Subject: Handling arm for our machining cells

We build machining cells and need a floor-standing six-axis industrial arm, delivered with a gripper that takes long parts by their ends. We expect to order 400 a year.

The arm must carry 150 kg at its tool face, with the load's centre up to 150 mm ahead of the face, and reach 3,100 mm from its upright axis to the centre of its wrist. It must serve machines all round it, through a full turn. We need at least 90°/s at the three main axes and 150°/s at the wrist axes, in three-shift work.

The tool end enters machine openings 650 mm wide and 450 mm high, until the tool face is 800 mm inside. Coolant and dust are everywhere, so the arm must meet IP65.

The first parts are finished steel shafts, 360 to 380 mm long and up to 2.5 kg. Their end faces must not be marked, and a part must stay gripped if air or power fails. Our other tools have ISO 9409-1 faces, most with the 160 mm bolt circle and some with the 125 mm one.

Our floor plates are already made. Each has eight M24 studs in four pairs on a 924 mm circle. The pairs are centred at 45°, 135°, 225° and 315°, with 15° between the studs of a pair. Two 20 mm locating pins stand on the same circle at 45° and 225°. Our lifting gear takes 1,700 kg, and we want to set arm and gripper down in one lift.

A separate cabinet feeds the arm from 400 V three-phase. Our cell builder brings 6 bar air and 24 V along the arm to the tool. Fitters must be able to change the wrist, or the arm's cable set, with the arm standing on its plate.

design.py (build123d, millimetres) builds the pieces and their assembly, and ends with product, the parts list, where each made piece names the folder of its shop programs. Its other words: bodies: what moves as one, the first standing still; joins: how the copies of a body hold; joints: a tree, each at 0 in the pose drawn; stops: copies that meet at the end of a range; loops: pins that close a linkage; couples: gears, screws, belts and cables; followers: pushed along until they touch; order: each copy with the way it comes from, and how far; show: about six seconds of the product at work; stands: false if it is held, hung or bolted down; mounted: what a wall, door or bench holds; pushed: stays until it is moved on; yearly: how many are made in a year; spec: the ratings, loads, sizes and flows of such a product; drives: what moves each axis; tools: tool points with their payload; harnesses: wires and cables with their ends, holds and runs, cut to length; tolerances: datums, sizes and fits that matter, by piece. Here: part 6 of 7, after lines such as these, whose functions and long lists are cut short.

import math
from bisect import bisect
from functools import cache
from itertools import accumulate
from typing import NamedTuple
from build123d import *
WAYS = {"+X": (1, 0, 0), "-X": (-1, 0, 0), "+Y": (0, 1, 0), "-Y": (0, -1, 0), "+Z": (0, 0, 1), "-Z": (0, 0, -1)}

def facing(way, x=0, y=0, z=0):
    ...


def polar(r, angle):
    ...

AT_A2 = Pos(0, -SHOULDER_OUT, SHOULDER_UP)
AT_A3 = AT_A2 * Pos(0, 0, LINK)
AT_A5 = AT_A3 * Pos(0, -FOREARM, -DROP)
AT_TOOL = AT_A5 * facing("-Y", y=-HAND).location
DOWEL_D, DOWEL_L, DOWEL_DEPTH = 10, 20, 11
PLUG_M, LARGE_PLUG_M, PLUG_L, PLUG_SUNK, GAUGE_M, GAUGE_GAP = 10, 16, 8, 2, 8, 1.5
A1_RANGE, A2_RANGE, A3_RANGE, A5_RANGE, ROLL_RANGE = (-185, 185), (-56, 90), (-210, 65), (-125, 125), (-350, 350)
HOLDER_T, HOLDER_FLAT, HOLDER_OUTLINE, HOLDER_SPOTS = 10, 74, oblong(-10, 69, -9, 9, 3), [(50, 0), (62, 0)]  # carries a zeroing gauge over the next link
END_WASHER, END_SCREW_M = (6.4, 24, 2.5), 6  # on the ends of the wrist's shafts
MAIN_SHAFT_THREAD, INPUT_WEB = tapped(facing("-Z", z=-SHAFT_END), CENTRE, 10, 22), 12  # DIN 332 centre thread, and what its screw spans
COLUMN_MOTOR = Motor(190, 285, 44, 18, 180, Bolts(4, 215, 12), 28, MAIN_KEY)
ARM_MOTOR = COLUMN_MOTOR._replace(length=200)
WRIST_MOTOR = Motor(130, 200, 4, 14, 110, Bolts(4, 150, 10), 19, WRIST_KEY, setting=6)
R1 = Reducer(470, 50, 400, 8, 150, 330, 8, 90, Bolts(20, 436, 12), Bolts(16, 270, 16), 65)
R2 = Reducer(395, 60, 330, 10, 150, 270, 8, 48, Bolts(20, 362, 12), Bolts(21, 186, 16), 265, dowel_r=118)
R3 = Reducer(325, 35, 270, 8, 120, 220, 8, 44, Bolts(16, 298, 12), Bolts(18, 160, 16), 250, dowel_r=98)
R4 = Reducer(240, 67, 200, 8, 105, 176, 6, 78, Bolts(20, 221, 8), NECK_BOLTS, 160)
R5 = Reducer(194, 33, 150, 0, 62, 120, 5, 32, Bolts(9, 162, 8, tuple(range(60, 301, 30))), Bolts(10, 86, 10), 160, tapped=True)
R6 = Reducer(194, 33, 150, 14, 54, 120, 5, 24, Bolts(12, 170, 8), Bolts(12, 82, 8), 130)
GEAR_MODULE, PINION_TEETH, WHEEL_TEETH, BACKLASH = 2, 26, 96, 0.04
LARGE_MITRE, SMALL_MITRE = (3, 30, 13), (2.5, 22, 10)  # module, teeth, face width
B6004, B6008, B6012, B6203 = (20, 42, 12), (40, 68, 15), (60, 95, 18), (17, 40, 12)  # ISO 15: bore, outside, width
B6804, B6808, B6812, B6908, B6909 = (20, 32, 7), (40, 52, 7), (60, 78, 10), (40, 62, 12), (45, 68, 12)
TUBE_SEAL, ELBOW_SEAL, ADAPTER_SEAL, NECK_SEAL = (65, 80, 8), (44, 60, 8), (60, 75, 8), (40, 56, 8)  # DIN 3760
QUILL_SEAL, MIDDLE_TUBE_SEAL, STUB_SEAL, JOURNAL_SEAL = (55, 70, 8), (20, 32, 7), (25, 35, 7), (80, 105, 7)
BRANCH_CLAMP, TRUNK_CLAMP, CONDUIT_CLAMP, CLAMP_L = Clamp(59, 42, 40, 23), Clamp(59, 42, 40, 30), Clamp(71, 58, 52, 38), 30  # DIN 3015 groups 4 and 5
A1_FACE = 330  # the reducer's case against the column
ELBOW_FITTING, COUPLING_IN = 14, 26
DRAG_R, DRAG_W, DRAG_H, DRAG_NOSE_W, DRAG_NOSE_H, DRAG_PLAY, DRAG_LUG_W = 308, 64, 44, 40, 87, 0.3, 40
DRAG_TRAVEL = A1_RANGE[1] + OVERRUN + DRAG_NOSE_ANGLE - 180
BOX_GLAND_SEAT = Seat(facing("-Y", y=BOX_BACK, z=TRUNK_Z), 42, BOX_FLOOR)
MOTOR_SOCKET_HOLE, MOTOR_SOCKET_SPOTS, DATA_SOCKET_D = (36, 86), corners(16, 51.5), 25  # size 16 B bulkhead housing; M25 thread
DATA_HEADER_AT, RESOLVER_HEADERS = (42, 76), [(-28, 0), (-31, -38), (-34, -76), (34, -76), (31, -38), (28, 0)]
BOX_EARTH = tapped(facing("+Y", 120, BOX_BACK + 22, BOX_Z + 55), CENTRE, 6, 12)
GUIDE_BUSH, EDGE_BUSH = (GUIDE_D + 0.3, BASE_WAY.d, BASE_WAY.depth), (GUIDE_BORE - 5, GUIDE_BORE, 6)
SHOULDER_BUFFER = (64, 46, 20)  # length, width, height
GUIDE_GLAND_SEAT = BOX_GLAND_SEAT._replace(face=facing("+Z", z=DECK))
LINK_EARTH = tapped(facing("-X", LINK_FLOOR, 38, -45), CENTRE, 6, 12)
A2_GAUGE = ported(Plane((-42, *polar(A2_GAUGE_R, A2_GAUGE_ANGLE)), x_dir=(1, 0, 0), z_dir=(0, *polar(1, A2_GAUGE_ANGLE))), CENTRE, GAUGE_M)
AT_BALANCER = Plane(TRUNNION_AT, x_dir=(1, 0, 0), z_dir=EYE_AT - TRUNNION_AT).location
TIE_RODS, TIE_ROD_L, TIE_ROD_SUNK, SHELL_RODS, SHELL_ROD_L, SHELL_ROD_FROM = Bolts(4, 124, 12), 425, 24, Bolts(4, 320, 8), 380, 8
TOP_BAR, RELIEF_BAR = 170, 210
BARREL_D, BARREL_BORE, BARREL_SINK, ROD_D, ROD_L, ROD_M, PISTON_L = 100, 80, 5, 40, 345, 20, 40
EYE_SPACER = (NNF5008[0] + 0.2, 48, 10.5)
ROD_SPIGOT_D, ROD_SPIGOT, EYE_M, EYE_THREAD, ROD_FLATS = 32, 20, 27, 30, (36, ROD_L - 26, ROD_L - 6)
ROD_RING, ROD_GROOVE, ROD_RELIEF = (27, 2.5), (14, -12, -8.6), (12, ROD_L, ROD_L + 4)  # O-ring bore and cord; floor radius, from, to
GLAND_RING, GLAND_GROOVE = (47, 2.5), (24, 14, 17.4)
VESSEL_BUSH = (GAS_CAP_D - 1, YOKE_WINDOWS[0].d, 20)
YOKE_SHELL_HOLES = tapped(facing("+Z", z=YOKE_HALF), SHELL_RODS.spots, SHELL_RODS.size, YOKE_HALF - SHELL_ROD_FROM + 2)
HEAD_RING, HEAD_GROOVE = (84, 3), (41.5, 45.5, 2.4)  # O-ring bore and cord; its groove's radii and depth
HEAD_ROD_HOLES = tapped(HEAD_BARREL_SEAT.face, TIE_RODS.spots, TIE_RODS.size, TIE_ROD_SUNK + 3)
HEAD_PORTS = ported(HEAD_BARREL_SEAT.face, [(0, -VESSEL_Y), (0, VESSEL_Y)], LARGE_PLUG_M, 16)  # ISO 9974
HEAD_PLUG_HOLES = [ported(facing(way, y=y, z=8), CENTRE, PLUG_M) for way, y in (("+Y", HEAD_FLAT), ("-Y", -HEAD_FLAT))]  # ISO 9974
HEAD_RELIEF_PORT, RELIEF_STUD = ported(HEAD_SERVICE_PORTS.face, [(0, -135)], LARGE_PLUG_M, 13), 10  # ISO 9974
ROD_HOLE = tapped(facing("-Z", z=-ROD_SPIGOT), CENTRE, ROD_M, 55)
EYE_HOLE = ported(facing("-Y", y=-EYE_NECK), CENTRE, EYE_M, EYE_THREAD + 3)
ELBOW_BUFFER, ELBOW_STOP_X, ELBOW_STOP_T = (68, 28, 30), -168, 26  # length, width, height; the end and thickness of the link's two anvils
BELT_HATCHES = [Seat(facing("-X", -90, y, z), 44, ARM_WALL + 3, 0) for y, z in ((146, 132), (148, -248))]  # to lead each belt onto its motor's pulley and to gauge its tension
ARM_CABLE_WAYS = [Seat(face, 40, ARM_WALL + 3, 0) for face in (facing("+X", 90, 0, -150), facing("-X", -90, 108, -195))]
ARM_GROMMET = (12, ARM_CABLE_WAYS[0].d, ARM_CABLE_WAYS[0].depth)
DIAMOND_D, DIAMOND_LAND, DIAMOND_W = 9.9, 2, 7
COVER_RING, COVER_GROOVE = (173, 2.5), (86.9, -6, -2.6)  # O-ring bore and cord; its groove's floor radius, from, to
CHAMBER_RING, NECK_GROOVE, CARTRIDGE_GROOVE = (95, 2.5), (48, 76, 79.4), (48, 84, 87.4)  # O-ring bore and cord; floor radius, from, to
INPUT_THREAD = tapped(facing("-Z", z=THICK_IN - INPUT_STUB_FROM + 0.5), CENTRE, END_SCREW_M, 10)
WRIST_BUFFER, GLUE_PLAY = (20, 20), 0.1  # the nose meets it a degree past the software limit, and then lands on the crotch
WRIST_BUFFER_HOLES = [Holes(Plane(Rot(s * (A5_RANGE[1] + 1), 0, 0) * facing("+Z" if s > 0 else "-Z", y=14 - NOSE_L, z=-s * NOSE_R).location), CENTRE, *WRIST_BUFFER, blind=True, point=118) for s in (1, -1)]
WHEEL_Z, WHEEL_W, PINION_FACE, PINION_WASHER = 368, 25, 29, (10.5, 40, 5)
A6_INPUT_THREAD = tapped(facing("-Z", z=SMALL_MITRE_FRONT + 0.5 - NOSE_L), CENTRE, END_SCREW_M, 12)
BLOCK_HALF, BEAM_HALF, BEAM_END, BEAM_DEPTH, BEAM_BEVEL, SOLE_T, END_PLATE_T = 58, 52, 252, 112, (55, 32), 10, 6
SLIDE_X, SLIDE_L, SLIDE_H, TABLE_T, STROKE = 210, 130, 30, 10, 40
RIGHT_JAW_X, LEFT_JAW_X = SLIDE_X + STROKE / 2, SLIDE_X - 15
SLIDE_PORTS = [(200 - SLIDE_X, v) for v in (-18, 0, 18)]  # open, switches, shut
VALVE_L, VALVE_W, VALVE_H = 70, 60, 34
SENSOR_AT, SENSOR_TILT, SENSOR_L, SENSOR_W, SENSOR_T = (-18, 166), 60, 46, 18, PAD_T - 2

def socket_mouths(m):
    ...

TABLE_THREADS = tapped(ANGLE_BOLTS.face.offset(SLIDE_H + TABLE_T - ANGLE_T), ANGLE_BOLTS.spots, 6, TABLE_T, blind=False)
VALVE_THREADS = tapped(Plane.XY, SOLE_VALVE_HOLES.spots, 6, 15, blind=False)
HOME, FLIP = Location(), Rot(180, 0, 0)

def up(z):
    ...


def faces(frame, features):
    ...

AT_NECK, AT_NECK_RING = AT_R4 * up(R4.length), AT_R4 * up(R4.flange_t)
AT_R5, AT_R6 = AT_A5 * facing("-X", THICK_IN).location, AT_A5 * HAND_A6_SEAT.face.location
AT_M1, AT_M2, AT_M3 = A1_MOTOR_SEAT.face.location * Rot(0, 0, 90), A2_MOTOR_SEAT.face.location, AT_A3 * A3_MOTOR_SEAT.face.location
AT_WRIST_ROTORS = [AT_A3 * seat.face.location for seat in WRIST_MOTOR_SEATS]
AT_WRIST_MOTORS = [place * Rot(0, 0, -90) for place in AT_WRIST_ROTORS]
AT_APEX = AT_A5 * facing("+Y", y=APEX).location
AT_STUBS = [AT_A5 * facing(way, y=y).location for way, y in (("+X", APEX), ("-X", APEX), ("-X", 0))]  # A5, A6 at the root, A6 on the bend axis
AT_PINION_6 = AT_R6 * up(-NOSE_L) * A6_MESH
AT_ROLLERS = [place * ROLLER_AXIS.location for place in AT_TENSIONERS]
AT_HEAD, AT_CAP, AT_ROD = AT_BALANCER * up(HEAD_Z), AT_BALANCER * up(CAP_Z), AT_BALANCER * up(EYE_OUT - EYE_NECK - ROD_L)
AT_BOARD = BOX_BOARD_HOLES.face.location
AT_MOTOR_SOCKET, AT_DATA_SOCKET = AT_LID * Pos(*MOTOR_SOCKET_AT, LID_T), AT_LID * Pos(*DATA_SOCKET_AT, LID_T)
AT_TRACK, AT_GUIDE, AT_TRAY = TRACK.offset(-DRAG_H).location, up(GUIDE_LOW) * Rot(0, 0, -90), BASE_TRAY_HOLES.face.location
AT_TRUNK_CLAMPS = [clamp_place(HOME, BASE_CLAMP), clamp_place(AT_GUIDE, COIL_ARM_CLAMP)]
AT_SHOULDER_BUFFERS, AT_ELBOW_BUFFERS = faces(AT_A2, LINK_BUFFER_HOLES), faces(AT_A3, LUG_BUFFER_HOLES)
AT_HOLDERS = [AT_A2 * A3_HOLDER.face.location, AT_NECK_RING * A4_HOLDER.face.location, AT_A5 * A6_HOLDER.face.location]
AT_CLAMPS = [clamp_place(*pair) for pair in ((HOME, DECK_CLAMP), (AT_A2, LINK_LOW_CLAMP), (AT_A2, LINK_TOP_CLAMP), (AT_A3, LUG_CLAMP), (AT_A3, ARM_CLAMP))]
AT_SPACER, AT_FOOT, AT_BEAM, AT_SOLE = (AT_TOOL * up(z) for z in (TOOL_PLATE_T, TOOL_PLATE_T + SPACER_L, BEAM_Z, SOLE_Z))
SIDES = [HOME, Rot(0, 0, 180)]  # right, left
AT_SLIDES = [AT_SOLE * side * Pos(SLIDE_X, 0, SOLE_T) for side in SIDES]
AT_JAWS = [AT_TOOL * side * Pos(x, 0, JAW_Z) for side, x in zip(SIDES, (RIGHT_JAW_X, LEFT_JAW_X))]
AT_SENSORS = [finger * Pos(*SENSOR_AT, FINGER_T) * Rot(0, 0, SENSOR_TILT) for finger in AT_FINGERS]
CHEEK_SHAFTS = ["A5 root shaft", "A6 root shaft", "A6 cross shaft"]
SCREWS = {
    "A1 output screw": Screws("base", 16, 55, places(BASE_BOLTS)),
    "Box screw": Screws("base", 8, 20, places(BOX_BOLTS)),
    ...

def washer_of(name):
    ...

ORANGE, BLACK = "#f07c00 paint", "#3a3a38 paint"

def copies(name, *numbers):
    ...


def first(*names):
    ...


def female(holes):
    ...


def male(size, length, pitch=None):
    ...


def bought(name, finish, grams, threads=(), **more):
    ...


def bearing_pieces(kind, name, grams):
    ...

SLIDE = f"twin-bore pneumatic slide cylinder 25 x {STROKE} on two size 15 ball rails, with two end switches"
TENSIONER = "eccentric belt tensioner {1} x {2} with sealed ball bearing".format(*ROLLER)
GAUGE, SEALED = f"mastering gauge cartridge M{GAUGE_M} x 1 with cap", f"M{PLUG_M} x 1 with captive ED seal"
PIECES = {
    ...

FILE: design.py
    **{f"{name} snap ring": bought(f"snap ring {size}", "blackened steel", grams, material="spring steel", flexible=True) for name, size, grams in (
        ("Front", f"ISO 464 for a bearing of {B6812[1]}", 7), ("Holder", f"SB {B6908[1]}", 5))},
    **bearing_pieces("Eye", "sealed full-complement roller bearing NNF 5008, 116 kN static", 530),
    "Eye spacer": bought("spacer ring 40 x {1} x {2}".format(*EYE_SPACER), "zinc steel", 45),
    "Pivot bush": bought("graphite-plugged bronze plain bearing bush 40 x 50 x 40", "bronze", 250),
    **{f"{name} mitre gear": bought(f"ground Zerol mitre gear module {size[0]}, {size[1]} teeth, bore {bore_d}", "steel", grams) for name, size, bore_d, grams in (
        ("Middle tube", LARGE_MITRE, B6008[0], 520), ("Bend", LARGE_MITRE, B6004[0], 660), ("Inner shaft", SMALL_MITRE, B6203[0], 170),
        ("Flange", SMALL_MITRE, B6004[0], 300), ("Input", SMALL_MITRE, B6004[0], 300))},
    "Arm belt": bought("carbon cord toothed belt 608-8M-12", "black rubber", 40, material="rubber CR"),
    "Cheek belt": bought("glass cord toothed belt 648-8M-12", "black rubber", 42, material="rubber CR"),
    "Tensioner hub": bought(TENSIONER, "zinc steel", 55), "Tensioner roller": bought(TENSIONER, "steel", 120),
    "Outer tube key": bought("parallel key DIN 6885 10 x 6 x 16", "steel", 6), "Middle tube key": bought("parallel key DIN 6885 10 x 6 x 16", "steel", 6),
    "Inner shaft key": bought("parallel key DIN 6885 5 x 5 x 14", "steel", 3),
    "Coupling key": bought("parallel key DIN 6885 6 x 6 x 14", "steel", 4), "Cross shaft key": bought("parallel key DIN 6885 6 x 6 x 14", "steel", 4),
    "Shaft shim": bought("shim ring 20 x 26 x 1", "steel", 2), "Neck shim": bought("shim ring 40 x 48 x 1", "steel", 4), "Gear shim": bought("shim ring 17 x 24 x 1", "steel", 2),
    "Tail shim": bought("shim ring 40 x 46 x 2", "steel", 6),
    "Shaft end washer": bought("shaft end washer {} x {} x {}".format(*END_WASHER), "steel", 8),
    "Pinion washer": bought("shaft end washer {} x {} x {}".format(*PINION_WASHER), "steel", 46),
    **{f"{name} seal": bought("radial shaft seal DIN 3760 {} x {} x {}".format(*size), "black rubber", size[1] / 3, material="rubber FKM") for name, size in (
        ("Tube", TUBE_SEAL), ("Elbow", ELBOW_SEAL), ("Adapter", ADAPTER_SEAL), ("Quill", QUILL_SEAL), ("Neck", NECK_SEAL), ("Stub", STUB_SEAL), ("Journal", JOURNAL_SEAL))},
    # This seal spins with the bend quill. Its lip weighs 0.3 g and has no spring, so top speed takes under 1 N of its load.
    "Middle tube seal": bought("springless PTFE-lip shaft seal with FKM jacket {} x {} x {}, 30 m/s both ways".format(*MIDDLE_TUBE_SEAL), "black rubber", 8, material="rubber FKM"),
    "Piston seal": bought("hydraulic piston seal 80 x 70 x 12", "black rubber", 18, material="rubber NBR"),
    "Rod gland": bought("hydraulic rod guide bush with seal and wiper 40 x 52 x 22", "bronze", 150),
    **{f"{name} ring": {"bought": "ORING {}x{}".format(*size)} for name, size in (
        ("Barrel", HEAD_RING), ("Gland", GLAND_RING), ("Rod", ROD_RING), ("Cover", COVER_RING), ("Chamber", CHAMBER_RING))},
    **{f"{name} rod{part}": {"bought": standard} for name, size, length in (("Tie", TIE_RODS.size, TIE_ROD_L), ("Shell", SHELL_RODS.size, SHELL_ROD_L))
       for part, standard in (("", f"ROD M{size}x{length}"), (" washer", f"ISO7089 M{size}"), (" nut", f"ISO4032 M{size}"))},
    "Dowel": {"bought": f"ISO2338 {DOWEL_D}x{DOWEL_L}"},
    "Diamond pin": bought(f"straight diamond locating pin {DOWEL_D} x {DOWEL_L}, hardened, shank m6, head {DIAMOND_D}", "steel", 10),
    "Accumulator": bought("nitrogen piston accumulator 1 l, 280 bar, with gas valve, port M16 x 1.5 with captive ED seal", BLACK, 7000, male(HEAD_PORTS.d, 12)),
    "Vessel bush": bought("rubber bush {} x {} x {}".format(*VESSEL_BUSH), "black rubber", 100, material="rubber NBR"),
    "Filling coupling": bought(f"hydraulic test and filling coupling with check valve, 400 bar, {SEALED}", "zinc steel", 45, male(PLUG_M, PLUG_L)),
    "Safety valve": bought(f"leak-free seated pressure relief valve, sealed at {RELIEF_BAR} bar, M16 x 1.5 with captive ED seal", "blackened steel", 130, male(LARGE_PLUG_M, RELIEF_STUD)),
    "Pressure gauge": bought(f"pressure gauge 40 mm, 315 bar, {SEALED}", "steel", 90, male(PLUG_M, PLUG_L)),
    "Gallery plug": bought(f"screw plug, 400 bar, {SEALED}", "zinc steel", 8, male(PLUG_M, PLUG_L)),
    "Drain elbow": bought("swivel elbow fitting M10 x 1 taper for 8 mm hose", "brass", 25, male(PLUG_M, PLUG_L)),
    "Drain coupling": bought("oil drain valve M16 x 1.5 taper with cap, for 8 mm hose", "blackened steel", 70, male(LARGE_PLUG_M, COUPLING_IN)),
    "Drag buffer": bought(f"aluminium honeycomb crash buffer {DRAG_W} x {DRAG_H} x 140 with polyurethane face, 84 kN, 8 kJ", "aluminium", 190),
    "Shoulder buffer": bought("polyurethane buffer pad on a steel plate {} x {} x {}".format(*SHOULDER_BUFFER), "black rubber", 180),
    "Elbow buffer": bought("polyurethane buffer pad on a steel plate {} x {} x {}".format(*ELBOW_BUFFER), ORANGE, 135),
    "Wrist buffer": bought("polyurethane buffer plug {} x {}".format(*WRIST_BUFFER), "black rubber", 5, material="TPU"),
    "Trunk clamp": bought(f"split cable clamp DIN 3015 group 4, lined for {TRUNK_CLAMP.bore} mm", "black plastic", 55),
    "Harness clamp": bought(f"split conduit clamp DIN 3015 group 5, ribbed for {CONDUIT_CLAMP.bore} mm", ORANGE, 90),
    "Branch clamp": bought(f"split cable clamp DIN 3015 group 4, lined for {BRANCH_CLAMP.bore} mm", ORANGE, 60),
    **{f"{name} gauge": bought(GAUGE, "blackened steel", grams, male(GAUGE_M, HOLDER_T - 1)) for name, grams in (("Column", 42), ("Shoulder", 36), ("Arm", 28), ("Wrist", 24))},
    "Harness grommet": bought(f"split sealing and strain-relief grommet {TRUNK_CLAMP.bore} x {BOX_GLAND_SEAT.d}", "black rubber", 10, material="rubber NBR"),
    "Guide bush": bought("acetal plain bearing bush 48 x {1} x {2}".format(*GUIDE_BUSH), "white plastic", 5, material="acetal (POM)"),
    "Hatch plug": bought(f"blanking plug {BELT_HATCHES[0].d}", "#f07c00 plastic", 20, material="rubber NBR"),
    "Tube grommet": bought("edge grommet {} x {} x {}".format(*EDGE_BUSH), "black rubber", 5, material="rubber NBR"),
    "Arm grommet": bought("split sealing grommet {} x {} x {}".format(*ARM_GROMMET), "black rubber", 18, material="rubber NBR"),
    "Motor socket": bought("heavy-duty modular socket 16 B, 36 contacts, 690 V 40 A, with hood", BLACK, 650),
    "Data socket": bought("M23 data socket, 12 contacts, with angled hood", BLACK, 120, male(DATA_SOCKET_D, 14, 1.5)),
    "Socket nut": bought("lock nut M25 x 1.5", "brass", 12, [{**male(DATA_SOCKET_D, 5, 1.5)[0], "male": False}]),
    "Air inlet": bought("bulkhead push-in air fitting M16 x 1.5 for 6 mm hose", "black plastic", 30, male(LARGE_PLUG_M, 17)),
    "Tool socket": bought("M12 panel socket, 12 contacts, M16 x 1.5 thread", "black plastic", 25, male(LARGE_PLUG_M, 17)),
    "Valve block": bought("5/2 double solenoid valve block 24 V 1 W with regulator, check valves and sensor terminals", "aluminium", 320, female(VALVE_THREADS)),
    "Right slide case": bought(SLIDE, "#17701c paint", 900), "Left slide case": bought(SLIDE, "#14c4c8 paint", 900),
    "Slide table": bought(SLIDE, "aluminium", 250, female(TABLE_THREADS)), "Part sensor": bought("diffuse photoelectric sensor 24 V, 5 to 40 mm", "#a05cb0 plastic", 25),
    "Silencer": bought("exhaust silencer M16 x 1.5", "#f0c8ee plastic", 20, male(LARGE_PLUG_M, 17)),
}
PIECES["Balancer yoke"]["threads"] = female(YOKE_SHELL_HOLES)
PIECES["Cylinder head"]["threads"] = female(HEAD_ROD_HOLES)

PIECES["Rod eye"]["threads"] = female(EYE_HOLE)
PIECES["Piston rod"]["threads"] = [*female(ROD_HOLE), {**male(EYE_M, EYE_THREAD)[0], "from": [0, 0, ROD_RELIEF[2]], "to": [0, 0, ROD_L + EYE_THREAD]}]
PIECES["Column motor rotor"]["threads"] = PIECES["Arm motor rotor"]["threads"] = female(MAIN_SHAFT_THREAD)
PIECES["A5 reducer input"]["threads"] = female(INPUT_THREAD)
PIECES["A6 reducer input"]["threads"] = female(A6_INPUT_THREAD)
for side in ("Right", "Left"):
    PIECES[f"{side} finger bracket"]["folder"] = "finger_bracket"


def case_of(axis):
    return first(f"{axis} reducer case", f"{axis} reducer seal") + copies(f"{axis} main bearing", 1, 2)


def carrier_of(axis):
    return first(f"{axis} reducer carrier") + copies(f"{axis} eccentric shaft", 1, 2, 3) + copies(f"{axis} cycloidal disc", 1, 2)


def reducer(axis):
    return case_of(axis) + carrier_of(axis) + first(f"{axis} reducer input")


def stator_of(kind, n=1):
    return [f"{kind} motor {part}-{n}" for part in ("housing", "stator", "brake", "resolver")] + copies(f"{kind} motor bearing", 2 * n - 1, 2 * n)


def motor(kind, n=1):
    return stator_of(kind, n) + [f"{kind} motor rotor-{n}"]


def rings(kind, n=1):
    return [f"{kind} bearing outer ring-{n}", f"{kind} bearing inner ring-{n}"]


STUB_GEARS, STUB_HOUSINGS = ["Bend mitre gear-1", *copies("Flange mitre gear", 1, 2)], [*copies("Bearing cartridge", 1, 2), "Journal sleeve-1"]


def on_cross_shaft(n):
    return [STUB_GEARS[n - 1], f"Cheek pulley-{n}", *copies("Cross shaft key", 2 * n - 1, 2 * n), f"Shaft bearing inner ring-{n}", f"Pulley bearing inner ring-{n}"]


def pairs(*names):
    return [copy for name in names for copy in copies(name, 1, 2)]


def rod_set(name):
    return [copies(f"{name} rod{part}", 1, 2, 3, 4) for part in ("", " washer", " nut")]


BODIES = {
    "base": first("Base frame", "Dowel") + carrier_of("A1"),
    "drag stop": first("Drag stop"),
    "column": first("Rotating column", "Cover plate", "Trunnion bracket", "Tube seal", "Harness grommet", "Harness clamp", "Guide tube", "Coil arm", "Tube grommet", "Column gauge")
    + ["Trunk clamp-2"] + pairs("Pivot bush") + copies("Dowel", 2, 3) + case_of("A1") + case_of("A2") + stator_of("Column") + stator_of("Column", 2),
    "link": first("Link arm", "Crank pin", "Eye bearing inner ring", "Shoulder gauge", "Gauge holder", "Arm gauge") + pairs("Shoulder buffer", "Eye spacer")
    + copies("Harness clamp", 2, 3) + copies("Dowel", 4, 5) + carrier_of("A2") + carrier_of("A3"),
    "balancer": first("Balancer yoke", "Cylinder head", "Cylinder barrel", "Balancer shell", "Balancer cap", "Rod gland", "Gland ring", "Barrel ring", "Pressure gauge", "Filling coupling")
    + pairs("Trunnion pin", "Accumulator", "Vessel bush", "Gallery plug") + ["Safety valve-1"] + [copy for group in rod_set("Tie") + rod_set("Shell") for copy in group],
    "balancer rod": first("Piston rod", "Piston", "Piston seal", "Rod ring", "Rod eye", "Eye bearing outer ring"),
    "arm": first("Arm housing", "Elbow seal", "Arm extension", "Wrist adapter", "Adapter seal", "Neck ring", "Bridge bearing outer ring") + ["Gauge holder-2", "Arm gauge-2"]
    + pairs("Elbow buffer", "Arm grommet", "Hatch plug", "Arm belt") + ["Harness clamp-4", "Branch clamp-1"]
    + first("Front bearing outer ring", "Front snap ring", "Tail bearing holder", "Tail bearing outer ring", "Holder snap ring")
    + case_of("A3") + case_of("A4") + stator_of("Arm") + [c for n in (1, 2, 3) for c in stator_of("Wrist", n)],
    "fork": first("Wrist fork", "Neck flange", "Neck bearing outer ring", "Neck seal", "Root cover", "Cheek cover", "Round cover", "Cover ring", "Support bearing inner ring")
    + first("Quill seal", "Quill bearing outer ring") + copies("Pulley bearing outer ring", 1, 2, 3)
    + first("Crotch cover", "Crotch bearing outer ring", "Wrist gauge") + STUB_HOUSINGS + pairs("Cheek belt", "Tensioner hub", "Wrist buffer") + copies("Stub seal", 1, 2, 3, 4)
    + copies("Chamber ring", 1, 2, 3, 4) + copies("Shaft bearing outer ring", 1, 2, 3) + copies("Dowel", 6, 7, 8) + first("Diamond pin") + carrier_of("A4") + case_of("A5"),
    "hand": first("Swivel housing", "Pressure ring", "Journal seal", "Support bearing outer ring") + ["Shaft bearing outer ring-4", "Dowel-9", "Gauge holder-3", "Wrist gauge-2"]
    + carrier_of("A5") + case_of("A6"),
    "flange": first("Tool flange", "Tool plate", "Tool spacer", "Hose rail", "Air inlet", "Tool socket", "Spacer foot", "Centre block", "Sole plate", "Valve block")
    + first("Silencer", "Right slide case", "Left slide case") + pairs("Beam half", "End plate") + ["Dowel-10"] + carrier_of("A6"),
    "right jaw": first("Slide table", "Right finger bracket", "Right finger", "Finger backer", "Finger pad", "Part sensor"),
    "left jaw": ["Slide table-2", "Finger backer-2", "Finger pad-2", "Part sensor-2"] + first("Left finger bracket", "Left finger", "Locating pin"),
    "A1 input": first("A1 reducer input", "Column wheel"),
    "A1 rotor": first("Column motor rotor", "Column pinion", "Pinion washer"),
    "A2 rotor": ["Column motor rotor-2", "A2 reducer input-1"],
    "A3 rotor": first("Arm motor rotor", "A3 reducer input"),
    "A4 quill": first("Roll quill", "A4 reducer input") + ["Outer tube key-2"],
    "A4 tube": first("Outer drive tube", "Roll tube pulley", "Outer tube key", "Bridge bearing inner ring", "Front bearing inner ring")
    + pairs("Middle steady bearing outer ring", "Outer tube collar"),
    "A4 rotor": first("Wrist motor rotor", "Roll motor pulley"),
    "A5 input": first("Input stub", "A5 reducer input", "Input pulley") + ["Shaft end washer-3", "Cross shaft key-8"],
    "A5 quill": first("Bend quill", "Middle tube mitre gear", "Middle tube seal", "Quill bearing inner ring", "Neck bearing inner ring", "Neck shim")
    + ["Middle tube key-2", "Inner steady bearing outer ring-3"],
    "A5 tube": first("Middle drive tube", "Bend tube pulley", "Middle tube key", "Tube pulley flange", "Tail bearing inner ring", "Tail shim", "Middle tube collar")
    + pairs("Middle steady bearing inner ring", "Inner steady bearing outer ring"),
    "A5 rotor": ["Wrist motor rotor-2", "Bend motor pulley-1"],
    "A6 input": ["A6 reducer input-1", "Input mitre gear-1", "Shaft bearing inner ring-4", "Shaft shim-7", "Cross shaft key-7", "Shaft end washer-2"],
    "A6 gear shaft": first("Gear shaft", "Inner shaft mitre gear", "Inner shaft key", "Gear shim", "Gear spacer", "Crotch bearing inner ring", "Shaft end washer")
    + ["Inner steady bearing inner ring-3"],
    "A6 rotor": ["Wrist motor rotor-3"] + first("Inner drive shaft", "Shaft coupling", "Spline sleeve") + pairs("Coupling key", "Inner steady bearing inner ring"),
    **{name: [f"Cross shaft-{n}", *on_cross_shaft(n), f"Cheek pulley flange-{n}", *copies("Shaft shim", 2 * n - 1, 2 * n)] for n, name in enumerate(CHEEK_SHAFTS, 1)},
    "A5 roller": ["Tensioner roller-1"], "A6 roller": ["Tensioner roller-2"],
}
for name, s in SCREWS.items():
    for k in range(len(s.places)):
        BODIES[s.body if isinstance(s.body, str) else s.body[k]] += [f"{kind}-{k + 1}" for kind in [name, washer_of(name)][:1 + s.washer]]

# Gears and pulleys that are pressed go on hot; dowels, keys, bushes, seals and grommets are sold oversize and drawn nominal
# The outer rings of the bridge bearing and of the steadies float in their seats.
# The A5 reducer's two main bearings locate the hand, so the support bearing's inner ring floats on its journal, on mounting paste.
PRESSED = {
    "Base frame-1": first("Cable tube", "Guide bush"), "Connection box-1": ["Harness grommet-2"], "Guide tube-1": first("Harness grommet", "Tube grommet"),
    "Rotating column-1": ["Tube seal-1", "Guide tube-1", "Pivot bush-1", "Dowel-2", "Dowel-3"],
    "Trunnion bracket-1": ["Pivot bush-2"], "Rod eye-1": ["Eye bearing outer ring-1"], "Cylinder head-1": ["Rod gland-1"],
    "Balancer yoke-1": pairs("Trunnion pin", "Vessel bush"),
    **{f"A{axis} reducer carrier-1": [f"Dowel-{n}"] for axis, n in enumerate((1, 4, 5, 6, 9), 1)},
    "Arm housing-1": ["Elbow seal-1", *pairs("Arm grommet", "Hatch plug")], "Wrist adapter-1": ["Adapter seal-1"],
    "Neck flange-1": [*first("Neck bearing outer ring", "Neck seal", "Quill bearing outer ring", "Quill seal"), "Chamber ring-4"],
    "Wrist fork-1": ["Stub seal-4", *copies("Dowel", 7, 8), "Diamond pin-1"],
    **{housing: [f"Stub seal-{n}", f"Chamber ring-{n}", f"Shaft bearing outer ring-{n}", f"Pulley bearing outer ring-{n}"] for n, housing in enumerate(STUB_HOUSINGS, 1)},
    "Swivel housing-1": ["Support bearing outer ring-1", "Journal seal-1", "Shaft bearing outer ring-4"], "Tool flange-1": ["Dowel-10"], "Left finger-1": ["Locating pin-1"],
    **{f"Cross shaft-{n}": on_cross_shaft(n) for n in (1, 2, 3)},
    "A1 reducer input-1": ["Column wheel-1"], "A6 reducer input-1": ["Shaft bearing inner ring-4", "Cross shaft key-7"], "Input stub-1": ["Cross shaft key-8"],
    "Outer drive tube-1": first("Roll tube pulley", "Outer tube key", "Bridge bearing inner ring", "Front bearing inner ring") + pairs("Outer tube collar"),
    "Middle drive tube-1": first("Bend tube pulley", "Middle tube key", "Tail bearing inner ring", "Middle tube collar") + pairs("Middle steady bearing inner ring"),
    "Inner drive shaft-1": first("Shaft coupling", "Spline sleeve") + pairs("Coupling key", "Inner steady bearing inner ring"),
    "Roll quill-1": ["A4 reducer input-1", "Outer tube key-2"],
    "Bend quill-1": first("Middle tube mitre gear", "Middle tube seal", "Neck bearing inner ring", "Quill bearing inner ring") + ["Middle tube key-2"],
    "Gear shaft-1": ["Inner shaft key-1", "Inner steady bearing inner ring-3"],
}
GLUED = [("Glide liner-1", "Coil tray-1"), *((copy, host) for name, host in (("Drag buffer", "Base frame-1"), ("Wrist buffer", "Wrist fork-1")) for copy in pairs(name))]


def spot_of(frame, *local):
    return [round(v, 3) for v in (frame * Pos(*local or (0, 0, 0))).position]


def way_of(frame, *local):
    return [round(v, 6) for v in (frame * Pos(*local or (0, 0, 1))).position - frame.position]


def hinge(name, on, moves, frame, **more):
    return {"name": name, "type": "hinge", "on": on, "moves": moves, "at": spot_of(frame), "axis": way_of(frame), **more}


def spins(body, on, frame):
    return hinge(body, on, body, frame)


ABOUT_X = facing("+X").location
JOINTS = [
    hinge("A1", "base", "column", up(A1_FACE), range=A1_RANGE),
    hinge("A2", "column", "link", AT_A2 * ABOUT_X, range=A2_RANGE),
    hinge("A3", "link", "arm", AT_A3 * ABOUT_X, range=A3_RANGE),
    hinge("A4", "arm", "fork", AT_NECK, range=ROLL_RANGE),
    hinge("A5", "fork", "hand", AT_A5 * ABOUT_X, range=A5_RANGE),
    hinge("A6", "hand", "flange", AT_TOOL, range=ROLL_RANGE),
    hinge("drag stop", "base", "drag stop", AT_TRACK, range=(-DRAG_TRAVEL, DRAG_TRAVEL)),
    hinge("balancer swing", "column", "balancer", AT_BALANCER * ABOUT_X),
    {"name": "balancer stroke", "type": "slide", "on": "balancer", "moves": "balancer rod", "at": spot_of(AT_HEAD), "axis": way_of(AT_HEAD)},
    *({"name": f"{side} finger", "type": "slide", "on": "flange", "moves": f"{side} jaw", "at": spot_of(jaw), "axis": way_of(jaw, -1, 0, 0),
       "range": [x - SLIDE_X - STROKE / 2, x - SLIDE_X + STROKE / 2]} for side, jaw, x in zip(("right", "left"), AT_JAWS, (RIGHT_JAW_X, LEFT_JAW_X))),
    spins("A1 input", "column", up(A1_FACE)), spins("A1 rotor", "column", AT_M1), spins("A2 rotor", "column", AT_M2), spins("A3 rotor", "arm", AT_M3),
    spins("A4 tube", "arm", AT_WRIST_ROTORS[2]), spins("A4 rotor", "arm", AT_WRIST_ROTORS[0]),
    spins("A5 input", "fork", AT_R5 * FLIP), spins("A5 root shaft", "fork", AT_STUBS[0]), spins("A5 tube", "fork", AT_APEX), spins("A5 rotor", "arm", AT_WRIST_ROTORS[1]),
    spins("A6 input", "hand", AT_R6), spins("A6 cross shaft", "hand", AT_STUBS[2]), spins("A6 root shaft", "fork", AT_STUBS[1]), spins("A6 rotor", "fork", AT_APEX),
    spins("A4 quill", "arm", AT_WRIST_ROTORS[2]), spins("A5 quill", "fork", AT_APEX), spins("A6 gear shaft", "fork", AT_APEX),
    spins("A5 roller", "fork", AT_ROLLERS[0]), spins("A6 roller", "fork", AT_ROLLERS[1]),
]


def geared(follows, drive, ratio, *between):
    return {"follows": follows, "drive": drive, "ratio": ratio, "between": list(between)}


def reduced(follows, axis, ratio):
    return {**geared(follows, axis, ratio, f"{axis} reducer input-1", f"{axis} reducer carrier-1"), "unit": True}


def belted(follows, drive, belt, *between):
    return {"follows": follows, "drive": drive, "belt": belt, "between": list(between)}


COUPLES = [
    reduced("A1 input", "A1", R1.ratio), geared("A1 rotor", "A1 input", -WHEEL_TEETH / PINION_TEETH, "Column pinion-1", "Column wheel-1"),
    reduced("A2 rotor", "A2", R2.ratio), reduced("A3 rotor", "A3", -R3.ratio),
    reduced("A4 quill", "A4", -R4.ratio), geared("A4 tube", "A4 quill", 1, "Outer drive tube-1", "Roll quill-1"),
    belted("A4 rotor", "A4 tube", "Arm belt-1", "Roll motor pulley-1", "Roll tube pulley-1"),
    reduced("A5 input", "A5", R5.ratio), belted("A5 root shaft", "A5 input", "Cheek belt-1", "Cheek pulley-1", "Input pulley-1"),
    geared("A5 quill", "A5 root shaft", -1, "Middle tube mitre gear-1", "Bend mitre gear-1"), geared("A5 tube", "A5 quill", 1, "Middle drive tube-1", "Bend quill-1"),
    belted("A5 rotor", "A5 tube", "Arm belt-2", "Bend motor pulley-1", "Bend tube pulley-1"),
    reduced("A6 input", "A6", R6.ratio), geared("A6 cross shaft", "A6 input", -1, "Flange mitre gear-2", "Input mitre gear-1"),
    belted("A6 root shaft", "A6 cross shaft", "Cheek belt-2", "Cheek pulley-2", "Cheek pulley-3"),
    geared("A6 gear shaft", "A6 root shaft", -1, "Inner shaft mitre gear-1", "Flange mitre gear-1"), geared("A6 rotor", "A6 gear shaft", 1, "Spline sleeve-1", "Gear shaft-1"),
]


def servo(joint, kind, n, rated, peak, speed, **more):
    return {"joint": joint, "by": [f"{kind} motor stator-{n}", f"{kind} motor rotor-{n}"], "rated": rated, "peak": peak, "speed": speed, "brake": True, **more}


# Each rating is the lesser of the reducer's and of the motor's stall torque x ratio x 0.85; the top speeds take 4400 to 4800 rpm, at part of that torque.
# The A6 motor turns with A5 as well as with A4
DRIVES = [
    servo("A1", "Column", 1, 3920, 9800, 110), servo("A2", "Column", 2, 6080, 15700, 101), servo("A3", "Arm", 1, 4900, 12250, 107),
    servo("A4", "Wrist", 1, 1225, 3060, 179), servo("A5", "Wrist", 2, 784, 1960, 172, **{"with": "A4"}), servo("A6", "Wrist", 3, 600, 1500, 219, **{"with": "A4"}),
    *({"joint": f"{side} finger", "by": [f"{side.title()} slide case-1", f"Slide table-{n}"], "rated": rated, "peak": peak, "speed": 300}
      for n, side, rated, peak in ((1, "right", 353, 393), (2, "left", 530, 590))),
]


def put(what, way=None, travel=60):
    step = {"put": [what] if isinstance(what, str) else what}
    return {**step, "from": list(WAYS.get(way) if isinstance(way, str) else way), "travel": travel} if way else step


def led(what, *path):
    return {**put(what), "path": [list(move) for move in path]}


def fasten(name, *numbers):
    s, by_way = SCREWS[name], {}
    for n in numbers or range(1, len(s.places) + 1):
        by_way.setdefault(tuple(way_of(s.places[n - 1])), []).append(f"{name}-{n}")
    return [put(what, way, s.length + 2) for way, group in by_way.items() for what in [[*map(washer_of, group)], group][not s.washer:]]


def aside(name, steps, way, travel):
    return [{"group": name, "steps": steps}, put(f"@{name}", way, travel)]


def rod_steps(name, way):
    return [put(group, way, travel) for group, travel in zip(rod_set(name), (TIE_ROD_L, 60, 60))]


def main_reducer_steps(axis, dowel, travel):
    return aside(f"{axis} gear", [put(case_of(axis) + carrier_of(axis)), put(dowel, "-X")], "-X", travel)


def main_motor_steps(axis, n, parts):
    steps = [put(parts), put(f"{axis} reducer input-1", "-X"), put(f"Input gear screw-{n}", "-X", 180)]
    return aside(f"{axis} motor", steps, "+X", 340) + fasten(f"{axis} motor screw")


def cross_shaft_steps(n):
    out, back = way_of(AT_STUBS[n - 1]), way_of(AT_STUBS[n - 1], 0, 0, -1)
    steps = [put(STUB_HOUSINGS[n - 1]), put(f"Chamber ring-{n}", back, 80), put(f"Stub seal-{n}", back, 80),
             put(rings("Shaft", n), back), put(f"Cross shaft-{n}", out, 100), put(rings("Pulley", n), out),
             put(f"Shaft shim-{2 * n - 1}", back), put(f"Shaft shim-{2 * n}", out), led(f"Cross shaft key-{2 * n - 1}", (0, 6, 0), [60 * v for v in back]),
             put(f"Cross shaft key-{2 * n}", "+Y", 80), put(STUB_GEARS[n - 1], back), put(f"Cheek pulley-{n}", out)]
    return aside(f"cross shaft {n}", steps, out, 140) + fasten("Cartridge screw", *range(4 * n - 3, 4 * n + 1))


def each_along(name, frames, travel=60):
    return [put(f"{name}-{n}", way_of(frame), travel) for n, frame in enumerate(frames, 1)]


def gauge_steps(n, gauge):
    way = way_of(AT_HOLDERS[n - 1])
    return [put(f"Gauge holder-{n}", way), *fasten("Holder screw", 2 * n - 1, 2 * n), put(gauge, way)]


def tensioner(n):
    return [f"Tensioner hub-{n}", f"Tensioner roller-{n}"]


AHEAD, ASTERN = way_of(AT_BALANCER), way_of(AT_BALANCER, 0, 0, -1)
BALANCER_STEPS = [
    put("Cylinder head-1"), *aside("gland", [put("Rod gland-1"), put("Gland ring-1", ASTERN)], ASTERN, 60), put("Barrel ring-1", ASTERN), put(pairs("Accumulator"), ASTERN),
    put("Safety valve-1", AHEAD), put(first("Pressure gauge", "Filling coupling"), AHEAD), *each_along("Gallery plug", faces(AT_HEAD, HEAD_PLUG_HOLES)),
    *aside("piston", [put("Piston rod-1"), put("Rod ring-1", ASTERN), put("Piston-1", ASTERN), put("Piston seal-1", ASTERN), *fasten("Piston screw")], ASTERN, 180),
    put("Cylinder barrel-1", ASTERN, 360), put("Balancer shell-1", ASTERN, 360), put("Balancer yoke-1", ASTERN), put(copies("Vessel bush", 1, 2), ASTERN, 70),
    put("Trunnion pin-1", "+X"), put("Trunnion pin-2", "-X"), *rod_steps("Tie", ASTERN), *rod_steps("Shell", AHEAD),
    put("Balancer cap-1", ASTERN), *fasten("Cap screw"), put("Rod eye-1", AHEAD), put(rings("Eye"), "+X"),
]
HAND_STEPS = [
    put("Swivel housing-1"), *aside("A5 gear", [put(reducer("A5")), put("Dowel-9", "-X")], "+X", 80),
    put("Pressure ring-1", "-X", 90), *fasten("A5 output screw"), put(rings("Shaft", 4), "-Y", 110),
    put(reducer("A6"), "-Y", 140), *fasten("A6 case screw"), led("Shaft shim-7", (0, 61, 0), (-120, 0, 0)),
    led("Cross shaft key-7", [4 * v for v in way_of(AT_PINION_6, 1, 0, 0)], (0, 50, 0), (-120, 0, 0)), led("Input mitre gear-1", (0, 38, 0), (-120, 0, 0)),
    led("Shaft end washer-2", (0, 20, 0), (-120, 0, 0)), put("Shaft end screw-2", "+Y", 160), *fasten("Hand filler plug"), *fasten("Hand drain plug"),
    *aside("flange", [put("Tool flange-1"), put("Dowel-10", "-Y")], "-Y", 60), *fasten("A6 output screw"),
    *gauge_steps(3, "Wrist gauge-2"), put("Journal seal-1", "-X", 90), put(rings("Support"), "-X", 90),
]
OUTER_TUBE_STEPS = [
    put("Outer drive tube-1"), put("Outer tube collar-1", "-Y", 450), put(rings("Front"), "-Y", 450), put("Outer tube collar-2", "-Y", 450),
    put(rings("Bridge"), "+Y"), put("Outer tube key-1", "+X"), put("Roll tube pulley-1", "+Y"),
]
MIDDLE_TUBE_STEPS = [
    put("Middle drive tube-1"), put(rings("Middle steady", 1), "-Y", 420), put(rings("Middle steady", 2), "-Y", 90), put("Middle tube key-1", "+X"),
    *aside("bend pulley", [put("Bend tube pulley-1"), put("Tube pulley flange-1", "-Y"), *fasten("Tube flange screw")], "+Y", 60), put("Tail shim-1", "+Y"),
    *aside("tail bearing", [put("Tail bearing holder-1"), put(rings("Tail"), "-Y"), put("Holder snap ring-1", "-Y")], "+Y", 60), put("Middle tube collar-1", "+Y"),
]
INNER_SHAFT_STEPS = [
    put("Inner drive shaft-1"), put(rings("Inner steady", 1), "+Y", 490), put(rings("Inner steady", 2), "-Y", 70), put(pairs("Coupling key"), "+X"),
    put("Shaft coupling-1", "+Y"), put("Spline sleeve-1", "-Y"), put(motor("Wrist", 3), "+Y", 100), *fasten("Coupling set screw"),
]
NECK_STEPS = [
    put("Neck flange-1"), put("Neck seal-1", "-Y"), put(rings("Neck"), "-Y"), put("Chamber ring-4", "-Y"),
    *aside("bend quill", [put("Bend quill-1"), put(rings("Quill"), "-Y", 110)], "+Y", 130), put("Quill seal-1", "+Y", 230),
    put("Neck shim-1", "-Y"), put("Middle tube key-2", "+X", 120), put("Middle tube mitre gear-1", "-Y"),
    *aside("gear shaft", [put("Gear shaft-1"), put(rings("Inner steady", 3), "+Y", 350)], "-Y", 380), put("Middle tube seal-1", "-Y", 130),
    led("Inner shaft key-1", (3.5, 0, 0), (0, -120, 0)), put("Inner shaft mitre gear-1", "-Y", 120), put("Gear shim-1", "-Y", 100), put("Gear spacer-1", "-Y", 100),
]
# The adapter screws are captive behind the fork, and are tightened with a bit ratchet once the wrist is on the arm.
WRIST_STEPS = [
    put(reducer("A4")), put("Dowel-6", "-Y"), *aside("roll quill", [put("Roll quill-1"), put("Outer tube key-2", "+X")], "+Y", 140),
    *aside("adapter", [put("Wrist adapter-1"), put("Adapter seal-1", "-Y"), *fasten("Arm oil plug", 3, 4)], "+Y", 80),
    put("Neck ring-1", "-Y"), *fasten("A4 case screw"), *fasten("Adapter screw"), *aside("neck", NECK_STEPS, "-Y", 280),
    *aside("fork", [put("Wrist fork-1"), put("Dowel-7", "+Y"), put("Stub seal-4", "+X"), *each_along("Wrist buffer", faces(AT_A5, WRIST_BUFFER_HOLES), 30)], "-Y", 220), *fasten("A4 output screw"),
    put(rings("Crotch"), "-Y"), put("Shaft end washer-1", "-Y"), *fasten("Shaft end screw", 1), put("Crotch cover-1", "-Y"), *fasten("Crotch cover screw"),
    *aside("hand", HAND_STEPS, "-Y", 240), put("Dowel-8", "+X", 80), put("Diamond pin-1", "+X", 80),
    *fasten("A5 case screw"), *fasten("Fork oil plug"), put("Wrist gauge-1", "-X", 100),
    *aside("input stub", [put("Input stub-1"), put("Cross shaft key-8", "+Y")], "+X", 90),
    *cross_shaft_steps(1), *cross_shaft_steps(2), *cross_shaft_steps(3),
    led(tensioner(1), (1, 0, 0), (0, 0, -22), (0, -10, 0), (60, 0, 0)), put(tensioner(2), "-X"), *fasten("Tensioner screw"),
    put("Input pulley-1", "+X"), put("Shaft end washer-3", "+X"), *fasten("Stub draw screw"), {"put": pairs("Cheek belt"), "in_place": "threaded"},
    put("Cheek pulley flange-1", "+X"), put(copies("Cheek pulley flange", 2, 3), "-X"), *fasten("Cheek flange screw"),
    put("Root cover-1", "+X"), *fasten("Root cover screw"), put("Cheek cover-1", "-X"), *fasten("Cheek cover screw"),
    *aside("round cover", [put("Round cover-1"), put("Cover ring-1", "-X")], "+X", 30), *fasten("Round cover screw"),
]
BEAM_STEPS = [
    put("Sole plate-1"), put("Valve block-1", "+Y"), *fasten("Valve screw"), put("Centre block-1", "+Y"), put(copies("Beam half", 1, 2), "+Y", 130), *fasten("Sole screw"),
    *(put(drive["by"], "-Y") for drive in DRIVES[6:]), *fasten("Slide screw"), put("End plate-1", "+X", 80), put("End plate-2", "-X", 80), *fasten("End plate screw"),
    *(step for n, side, out, back in ((1, "Right", "+X", "-X"), (2, "Left", "-X", "+X")) for step in (
        put(f"{side} finger bracket-1", "-Y"), *fasten(f"{side} table screw"),
        *aside(f"{side} finger", [put(f"{side} finger-1"), put(f"Finger pad-{n}", back), *fasten(f"{side} pad screw"), put(f"Part sensor-{n}", "+X"),
                                  *fasten(f"{side} sensor screw")], out, 80), put(f"Finger backer-{n}", out), *fasten(f"{side} finger screw"))),
    put("Locating pin-1", "+X"),
]
ORDER = [
    put("Base frame-1"), put("Cable tube-1", "+Z", 200), put(first("Guide bush", "Drain elbow"), "-Z", 160), put("Drain coupling-1", "-X"),
    put(["Drag stop-1", *pairs("Drag buffer")], "+Z", 90), put("Stop keeper-1", "+Z"), *fasten("Keeper screw"),
    *aside("column", [put("Rotating column-1"), put("Guide tube-1", "-Z", 120), put("Harness grommet-1", "+Z"), put("Tube grommet-1", "-Z"), put("Tube seal-1", "-Z", 320),
                      *aside("A1 gear", [put(reducer("A1")), put("Dowel-1", "-Z"), put("Column wheel-1", "+Z")], "-Z", 300), *fasten("A1 case screw"),
                      put("Cover plate-1", "-Z", 260), *fasten("Cover plate screw")], "+Z", 320), *fasten("A1 output screw"),
    put("Coil arm-1", "-Z", 140), *fasten("Coil arm screw"), put("Trunk clamp-2", "-Y"), *fasten("Trunk clamp screw", 3, 4),
    *aside("tray", [put("Coil tray-1"), put("Glide liner-1", "+Z")], "-Z", 60), *fasten("Tray screw"),
    put("Column gauge-1", "+Z", 100),
    *aside("A1 motor", [put(motor("Column")), put("Column pinion-1", "-Z"), put("Pinion washer-1", "-Z"), *fasten("Pinion screw")], "+Z", 700), *fasten("A1 motor screw"),
    *main_reducer_steps("A2", "Dowel-4", 160), *fasten("A2 case screw"), *fasten("Column oil plug"), *main_motor_steps("A2", 1, motor("Column", 2)),
    put("Harness clamp-1", "+Z"), *fasten("Deck clamp screw"), put("Pivot bush-1", "-X"),
    *aside("link", [put("Link arm-1"), *each_along("Shoulder buffer", AT_SHOULDER_BUFFERS, 25), *fasten("Shoulder buffer screw")], "-X", 160),
    *fasten("A2 output screw"), put("Shoulder gauge-1", way_of(A2_GAUGE.face.location), 80), put(copies("Harness clamp", 2, 3), "-X", 280), *fasten("Link clamp screw"), *fasten("Earth screw", 2),
    {"group": "balancer", "steps": BALANCER_STEPS}, {**put("@balancer", "-X", 480), "turn": {"at": spot_of(AT_BALANCER), "axis": [1, 0, 0], "angle": 14}},
    *aside("bracket", [put("Trunnion bracket-1"), put("Pivot bush-2", "+X")], "-X", 60), put(copies("Dowel", 2, 3), "-Z", 95),
    *fasten("Bracket screw"), put(pairs("Eye spacer"), (0, 0.6, 0.8), 110), put("Crank pin-1", "-X", 260), *fasten("Crank pin screw"),
    *aside("arm", [put("Arm housing-1"), put("Elbow seal-1", "-X"), *main_reducer_steps("A3", "Dowel-5", 130), *fasten("A3 case screw"), *fasten("Arm oil plug", 1, 2),
                   put("Arm grommet-1", "+X"), put("Arm grommet-2", "-X"), *each_along("Elbow buffer", AT_ELBOW_BUFFERS, 25), *fasten("Elbow buffer screw"),
                   put("Harness clamp-4", way_of(AT_CLAMPS[3])), *fasten("Lug clamp screw"), put("Branch clamp-1", "-X"), *fasten("Arm clamp screw"),
                   *aside("outer tube", OUTER_TUBE_STEPS, "+Y", 1200), put("Front snap ring-1", "-Y", 450), put("Arm extension-1", "-Y", 440), *fasten("Extension screw")], "+X", 80),
    *fasten("A3 output screw"), *gauge_steps(1, "Arm gauge-1"), *main_motor_steps("A3", 2, motor("Arm")),
    # Both belts hang slack in the housing while the middle tube goes through them.
    {"put": ["Arm belt-1"], "in_place": "threaded"}, *aside("middle tube", MIDDLE_TUBE_STEPS, "+Y", 1200), {"put": ["Arm belt-2"], "in_place": "threaded"},
    *aside("A4 motor", [put(motor("Wrist", 1)), put("Roll motor pulley-1", "-Y"), *fasten("Hub set screw", 1)], "+Y", 100),
    *aside("A5 motor", [put(motor("Wrist", 2)), put("Bend motor pulley-1", "-Y"), *fasten("Hub set screw", 2)], "+Y", 100),
    *aside("A6 motor", INNER_SHAFT_STEPS, "+Y", 1200), *fasten("Wrist motor screw"), put(pairs("Hatch plug"), "-X"),
    *aside("wrist", WRIST_STEPS, "-Y", 120), *gauge_steps(2, "Arm gauge-2"),
    put("Trunk clamp-1", "+Y", 340), *fasten("Trunk clamp screw", 1, 2),
    put("Connection box-1", "+Y", 80), *fasten("Box screw"), put("Harness grommet-2", "+Y", 160),
    put("Resolver board-1", "+Y", 130), *fasten("Board screw"), *fasten("Earth screw", 1), put("Box gasket-1", "+Y"),
    *aside("lid", [put("Box lid-1"), put("Motor socket-1", "+Y"), *fasten("Socket screw"), put("Data socket-1", "+Y"), put("Socket nut-1", "-Y")], "+Y", 60), *fasten("Lid screw"),
    *aside("spacer", [put("Tool spacer-1"), put("Tool plate-1", "+Y"), *fasten("Tool plate screw"), put(first("Air inlet", "Tool socket", "Silencer"), "+Z"),
                      put("Hose rail-1", "+X"), *fasten("Rail screw")], "-Y", 60), *fasten("Tool screw"),
    put("Spacer foot-1", "-Y"), *fasten("Foot screw"), *aside("beam", BEAM_STEPS, "-Y", 60),
    led(copies("Beam screw", 1, 2), (0, 32, 0), (0, 0, -120)), led(copies("Beam screw", 3, 4), (0, 32, 0), (0, 0, 120)),
]

# Supplies and drivers. The cabinet holds the servo drives and the safety relay, whose stop buttons cut the drives and the brake rail.
#   400 V 3-phase: six servo drives > motor socket > U, V, W and PE of each motor; A1 to A3 18 A (50 A peak), A4 to A6 7 A (18 A peak), never all at once
#   24 V brakes:   six brake outputs > motor socket > each motor's M23 plug; A1 to A3 1.3 A, A4 to A6 0.7 A
#   24 V logic:    0.7 A > data socket > resolver board J1 (1 A fuse, 5 V, 3.3 V); its RS-485 pair goes back the same way
#   resolvers and winding temperatures: resolver board J2 to J7 > one screened cable each > each motor's M17 plug
#   gripper:       24 V 0.5 A and 6 bar from the cell's tool line > tool socket and air inlet > valve block > slides, end switches, part sensors
# The cell's builder dresses the tool line along the arm; here it ends at the spacer
DATA_NETS = ["+24V", "GND", "DATA_A", "DATA_B"]
TOOL_NETS = ["TOOL_24V", "TOOL_0V", "GRIP", "RELEASE", *(f"{side}_{signal}" for side in ("RIGHT", "LEFT") for signal in ("OPEN", "SHUT", "PART"))]
COLOURS = ["white", "brown", "green", "yellow", "grey", "pink", "blue", "red", "black", "violet"]  # DIN 47100
MOTORS = [("Column motor housing-1", AT_M1, COLUMN_MOTOR), ("Column motor housing-2", AT_M2, COLUMN_MOTOR), ("Arm motor housing-1", AT_M3, ARM_MOTOR),
          *((f"Wrist motor housing-{n}", place, WRIST_MOTOR) for n, place in enumerate(AT_WRIST_MOTORS, 1))]


def resolver_nets(axis):
    """Four twisted pairs, and the screen's drain wire."""
    return [*(f"{pair}{axis}_{side}" for pair in ("EXC", "SIN", "COS") for side in "PN"), f"PT{axis}", "GND", "SCREEN"]


def end(on, by, frame, spot=(0, 0, 0), out=(0, 0, -1), **more):
    return {"on": on, "by": by, "at": spot_of(frame, *spot), "out": way_of(frame, *out), **more}


def held(copy, frame, clamp):
    return {"by": copy, "at": spot_of(frame, 0, 0, clamp.height / 2), "along": way_of(frame, 0, 1, 0)}


def passed(copy, seat, frame=HOME):
    return {"by": copy, "at": spot_of(frame * seat.face.location, 0, 0, -seat.depth / 2), "along": way_of(frame * seat.face.location)}


def breakout(spot, along):
    return {"at": list(spot), "along": list(along)}


def covered(cover, *via):
    return {"via": list(via), "cover": cover}


def cable(kind, start, finish, nets):
    return {"kind": f"{len(nets)}x{kind}", "from": start, "to": finish, "cores": [[net, str(k + 1), str(k + 1), COLOURS[k], 0.1] for k, net in enumerate(nets)]}


def hose(start, finish, d=6):
    return {"kind": f"PU hose {d}x{d - 2}", "d": d, "from": start, "to": finish}


def motor_wires(axis):
    size, amps, brake_amps = (4, 18, 1.3) if axis <= 3 else (1.5, 7, 0.7)
    cores = [("U", size, "black", amps), ("V", size, "brown", amps), ("PE", size, "green-yellow", 0), ("BRAKE_P", 0.5, "red", brake_amps),
             ("BRAKE_N", 0.5, "blue", brake_amps), ("W", size, "grey", amps)]
    return [[net if net == "PE" else f"{net}{axis}", f"motors.{6 * axis - 6 + pin}", f"power {axis}.{pin}", f"{mm2} mm2 {colour} flex 600 V", load]
            for pin, (net, mm2, colour, load) in enumerate(cores, 1)]


# The motors' cores lie loose, to bear the twist, but never bare: in closed polyamide conduit where they loop over the shoulder and
# the elbow, and elsewhere in closed polyurethane sleeve, on which the plugs' glands seal. Breakouts are potted in boots
CONDUIT, SLEEVE = "conduit 29", "sleeve"
# A1 winds the coil between 0.9 and 2 turns, so the trunk bends over its whole length, never backward, and hardly twists.
COIL_RADII, COIL_HEIGHTS = (330, 320, 300, 280, 255, 230, 210, 190, 175, 160, 145), (70, 45, *[36] * 7, 55, 84)
COIL = [[*(round(v) for v in polar(r, angle)), z] for angle, r, z in zip(range(150, 601, 45), COIL_RADII, COIL_HEIGHTS)]
ARM_HARNESS = {
    "name": "Arm", "after": "Earth screw-1",
    "ends": {
        "motors": end("Motor socket-1", "screw", AT_MOTOR_SOCKET, (0, 0, -18),
                      pins={str(k + 1): spot_of(AT_MOTOR_SOCKET, 7.5 * (k % 4 - 1.5), 7.5 * (k // 4 - 4.5), -18) for k in range(38)}),
        "earth": end("Earth screw-1", "ring M6", BOX_EARTH.face.location, out=(-1, 0, 0), row=[0, 1, 0]),
        "link earth": end("Earth screw-2", "ring M6", AT_A2 * LINK_EARTH.face.location, out=(0, -1, 0), row=[-1, 0, 0]),
        **{f"board {axis}": {"board": "Resolver board-1", "ref": f"J{axis + 1}", "keyed": "numbered sleeves and stepped lengths"} for axis in range(1, 7)},
        **{f"{kind} {axis}": end(copy, plug, place, mouth, keyed="coded inserts") for axis, (copy, place, m) in enumerate(MOTORS, 1)
           for kind, plug, mouth in zip(("power", "resolver"), ("M23 6", "M17 9"), socket_mouths(m))},
    },
    "holds": {
        "board": breakout((-35, 500, 112), (1, -0.7, -0.2)), "box": passed("Harness grommet-2", BOX_GLAND_SEAT), "base": held("Trunk clamp-1", AT_TRUNK_CLAMPS[0], TRUNK_CLAMP),
        "coil": held("Trunk clamp-2", AT_TRUNK_CLAMPS[1], TRUNK_CLAMP), "hub": passed("Harness grommet-1", GUIDE_GLAND_SEAT),
        "column": breakout((0, 0, 470), (0, 0, 1)), "trough": breakout((70, -115, 500), (1, -0.5, 0)),
        "motor 1": breakout((238, -20, 500), (0, 0.7, 0.7)), "motor 2": breakout((122, -255, 605), (-0.3, -0.9, 0.4)),
        **{name: held(f"Harness clamp-{n}", place, CONDUIT_CLAMP) for n, (name, place) in enumerate(zip(("deck", "shoulder", "elbow", "lug"), AT_CLAMPS), 1)},
        "flank": held("Branch clamp-1", AT_CLAMPS[4], BRANCH_CLAMP),
        "arm": breakout((-117, -318, 1792), (0, 1, 0)), "wall": passed("Arm grommet-2", ARM_CABLE_WAYS[1], AT_A3), "motor 3": passed("Arm grommet-1", ARM_CABLE_WAYS[0], AT_A3),
        "motor 5": breakout((-140, -200, 1795), (0, 1, 0)), "motor 6": breakout((-148, -150, 1900), (0, 0, 1)), "motor 4": breakout((-148, -150, 2060), (0.4, 0, 1)),
    },
    "runs": [
        covered("ties", "motors", 345, [205, 505, 160], [110, 520, 120], [25, 505, 98], "box"), ["earth", 225, [50, 485, 175], [14, 500, 125], [2, 470, 95], "box"],
        ["shoulder", 200, [-164, -347, 830], [-156, -329, 845], [-148, -313, 825], "link earth"],
        *([f"board {axis}", length, spot_of(AT_BOARD, u + 22, v, 56), [-75, 525, 125], "board"]
          for axis, ((u, v), length) in enumerate(zip(RESOLVER_HEADERS, (175, 205, 235, 190, 220, 105)), 1)),
        ["board", 75, "box"], covered(SLEEVE, "box", 210, [-30, 338, 92], "base"), covered(SLEEVE, "base", 2150, *COIL, "coil"),
        covered(SLEEVE, "coil", 575, [52, -125, 86], [68, -80, 72], [40, -28, 62], [9, -5, 80], [0, 0, 115], [0, 0, 330], "hub"),
        covered(SLEEVE, "hub", 39, "column"), covered(SLEEVE, "column", 205, [0, -35, 530], [15, -90, 522], "trough"),
        covered(SLEEVE, "trough", 255, [170, -118, 475], [230, -75, 470], "motor 1"), covered(SLEEVE, "trough", 225, [135, -160, 530], [147, -195, 563], "motor 2"),
        covered(SLEEVE, "column", 385, [-45, -25, 525], [-150, -100, 490], [-230, -128, 468], "deck"),
        covered(CONDUIT, "deck", 770, [-400, -150, 485], [-465, -240, 580], [-445, -335, 695], [-340, -350, 722], [-230, -350, 718], [-178, -350, 745], "shoulder"),
        covered(CONDUIT, "shoulder", 1225, [-185, -350, 890], [-260, -370, 1050], [-290, -370, 1500], [-275, -350, 1850], "elbow"),
        covered(CONDUIT, "elbow", 820, [-292, -350, 2022], [-385, -355, 2040], [-480, -470, 2065], [-425, -610, 2098], [-280, -641, 2106], "lug"),
        covered(SLEEVE, "lug", 570, [-108, -636, 2080], [-140, -562, 1950], [-138, -490, 1830], [-120, -410, 1792], "flank"),
        covered(SLEEVE, "flank", 32, "arm"), covered(SLEEVE, "arm", 102, "wall", 222, "motor 3"),
        covered(SLEEVE, "arm", 124, "motor 5", 134, [-146, -157, 1828], "motor 6", 164, "motor 4"),
        *(covered(SLEEVE, f"motor {axis}", length, f"power {axis}") for axis, length in enumerate((110, 185, 90, 106, 134, 108), 1)),
        *([f"motor {axis}", length, f"resolver {axis}"] for axis, length in enumerate((135, 175, 100, 128, 140, 130), 1)),
    ],
    "wires": [*(wire for axis in range(1, 7) for wire in motor_wires(axis)),
              ["PE", "motors.37", "earth.1", "4 mm2 green-yellow"], ["PE", "motors.38", "link earth.1", "4 mm2 green-yellow flex 600 V"]],
    "cables": [cable("0.14 screened twisted-pair robot cable", f"board {axis}", f"resolver {axis}", resolver_nets(axis)) for axis in range(1, 7)],
}
DATA_HARNESS = {
    "name": "Data", "after": "Earth screw-1",
    "ends": {"socket": end("Data socket-1", "solder", AT_DATA_SOCKET, (0, 0, -14), row=[1, 0, 0], pitch=3), "board": {"board": "Resolver board-1", "ref": "J1"}},
    "runs": [["socket", 230, "board"]],
    "cables": [cable("0.25 screened cable", "socket", "board", DATA_NETS)],
}


def line(name, after, start, finish, lead, length, *points):
    return {"name": name, "after": after, "ends": {"a": start, "b": finish}, "runs": [["a", length, *points, "b"]], "cables": [lead]}

def finger_lines(k, side):
    sole, case, nets = AT_SOLE * SIDES[k], f"{side} slide case-1", TOOL_NETS[:2] + TOOL_NETS[4 + 3 * k:7 + 3 * k]
    kinds = (("opening air", "fitting", hose("a", "b"), 215), ("switches", "M8 5", cable("0.14 cable", "a", "b", nets), 160), ("closing air", "fitting", hose("a", "b"), 215))
    return [*(line(f"{side} {name}", "Valve screw-1", end("Valve block-1", by, sole, (VALVE_L / 2, port[1], -24), (1, 0, 0)), end(case, by, AT_SLIDES[k], (*port, 0)), lead,
                   length, spot_of(sole, 160, port[1], -48)) for (name, by, lead, length), port in zip(kinds, SLIDE_PORTS)),
            line(f"{side} part sensor", "Locating pin-1", end(f"Part sensor-{k + 1}", "lead", AT_SENSORS[k], (-SENSOR_L / 2, 0, SENSOR_T / 2), (-1, 0, 0)),
                 end(case, "M8 3", AT_SLIDES[k], (10, (2 * k - 1) * BEAM_HALF, SLIDE_H / 2), (0, 2 * k - 1, 0)), cable("0.14 robot cable", "a", "b", [*nets[:2], nets[-1]]), 230)]
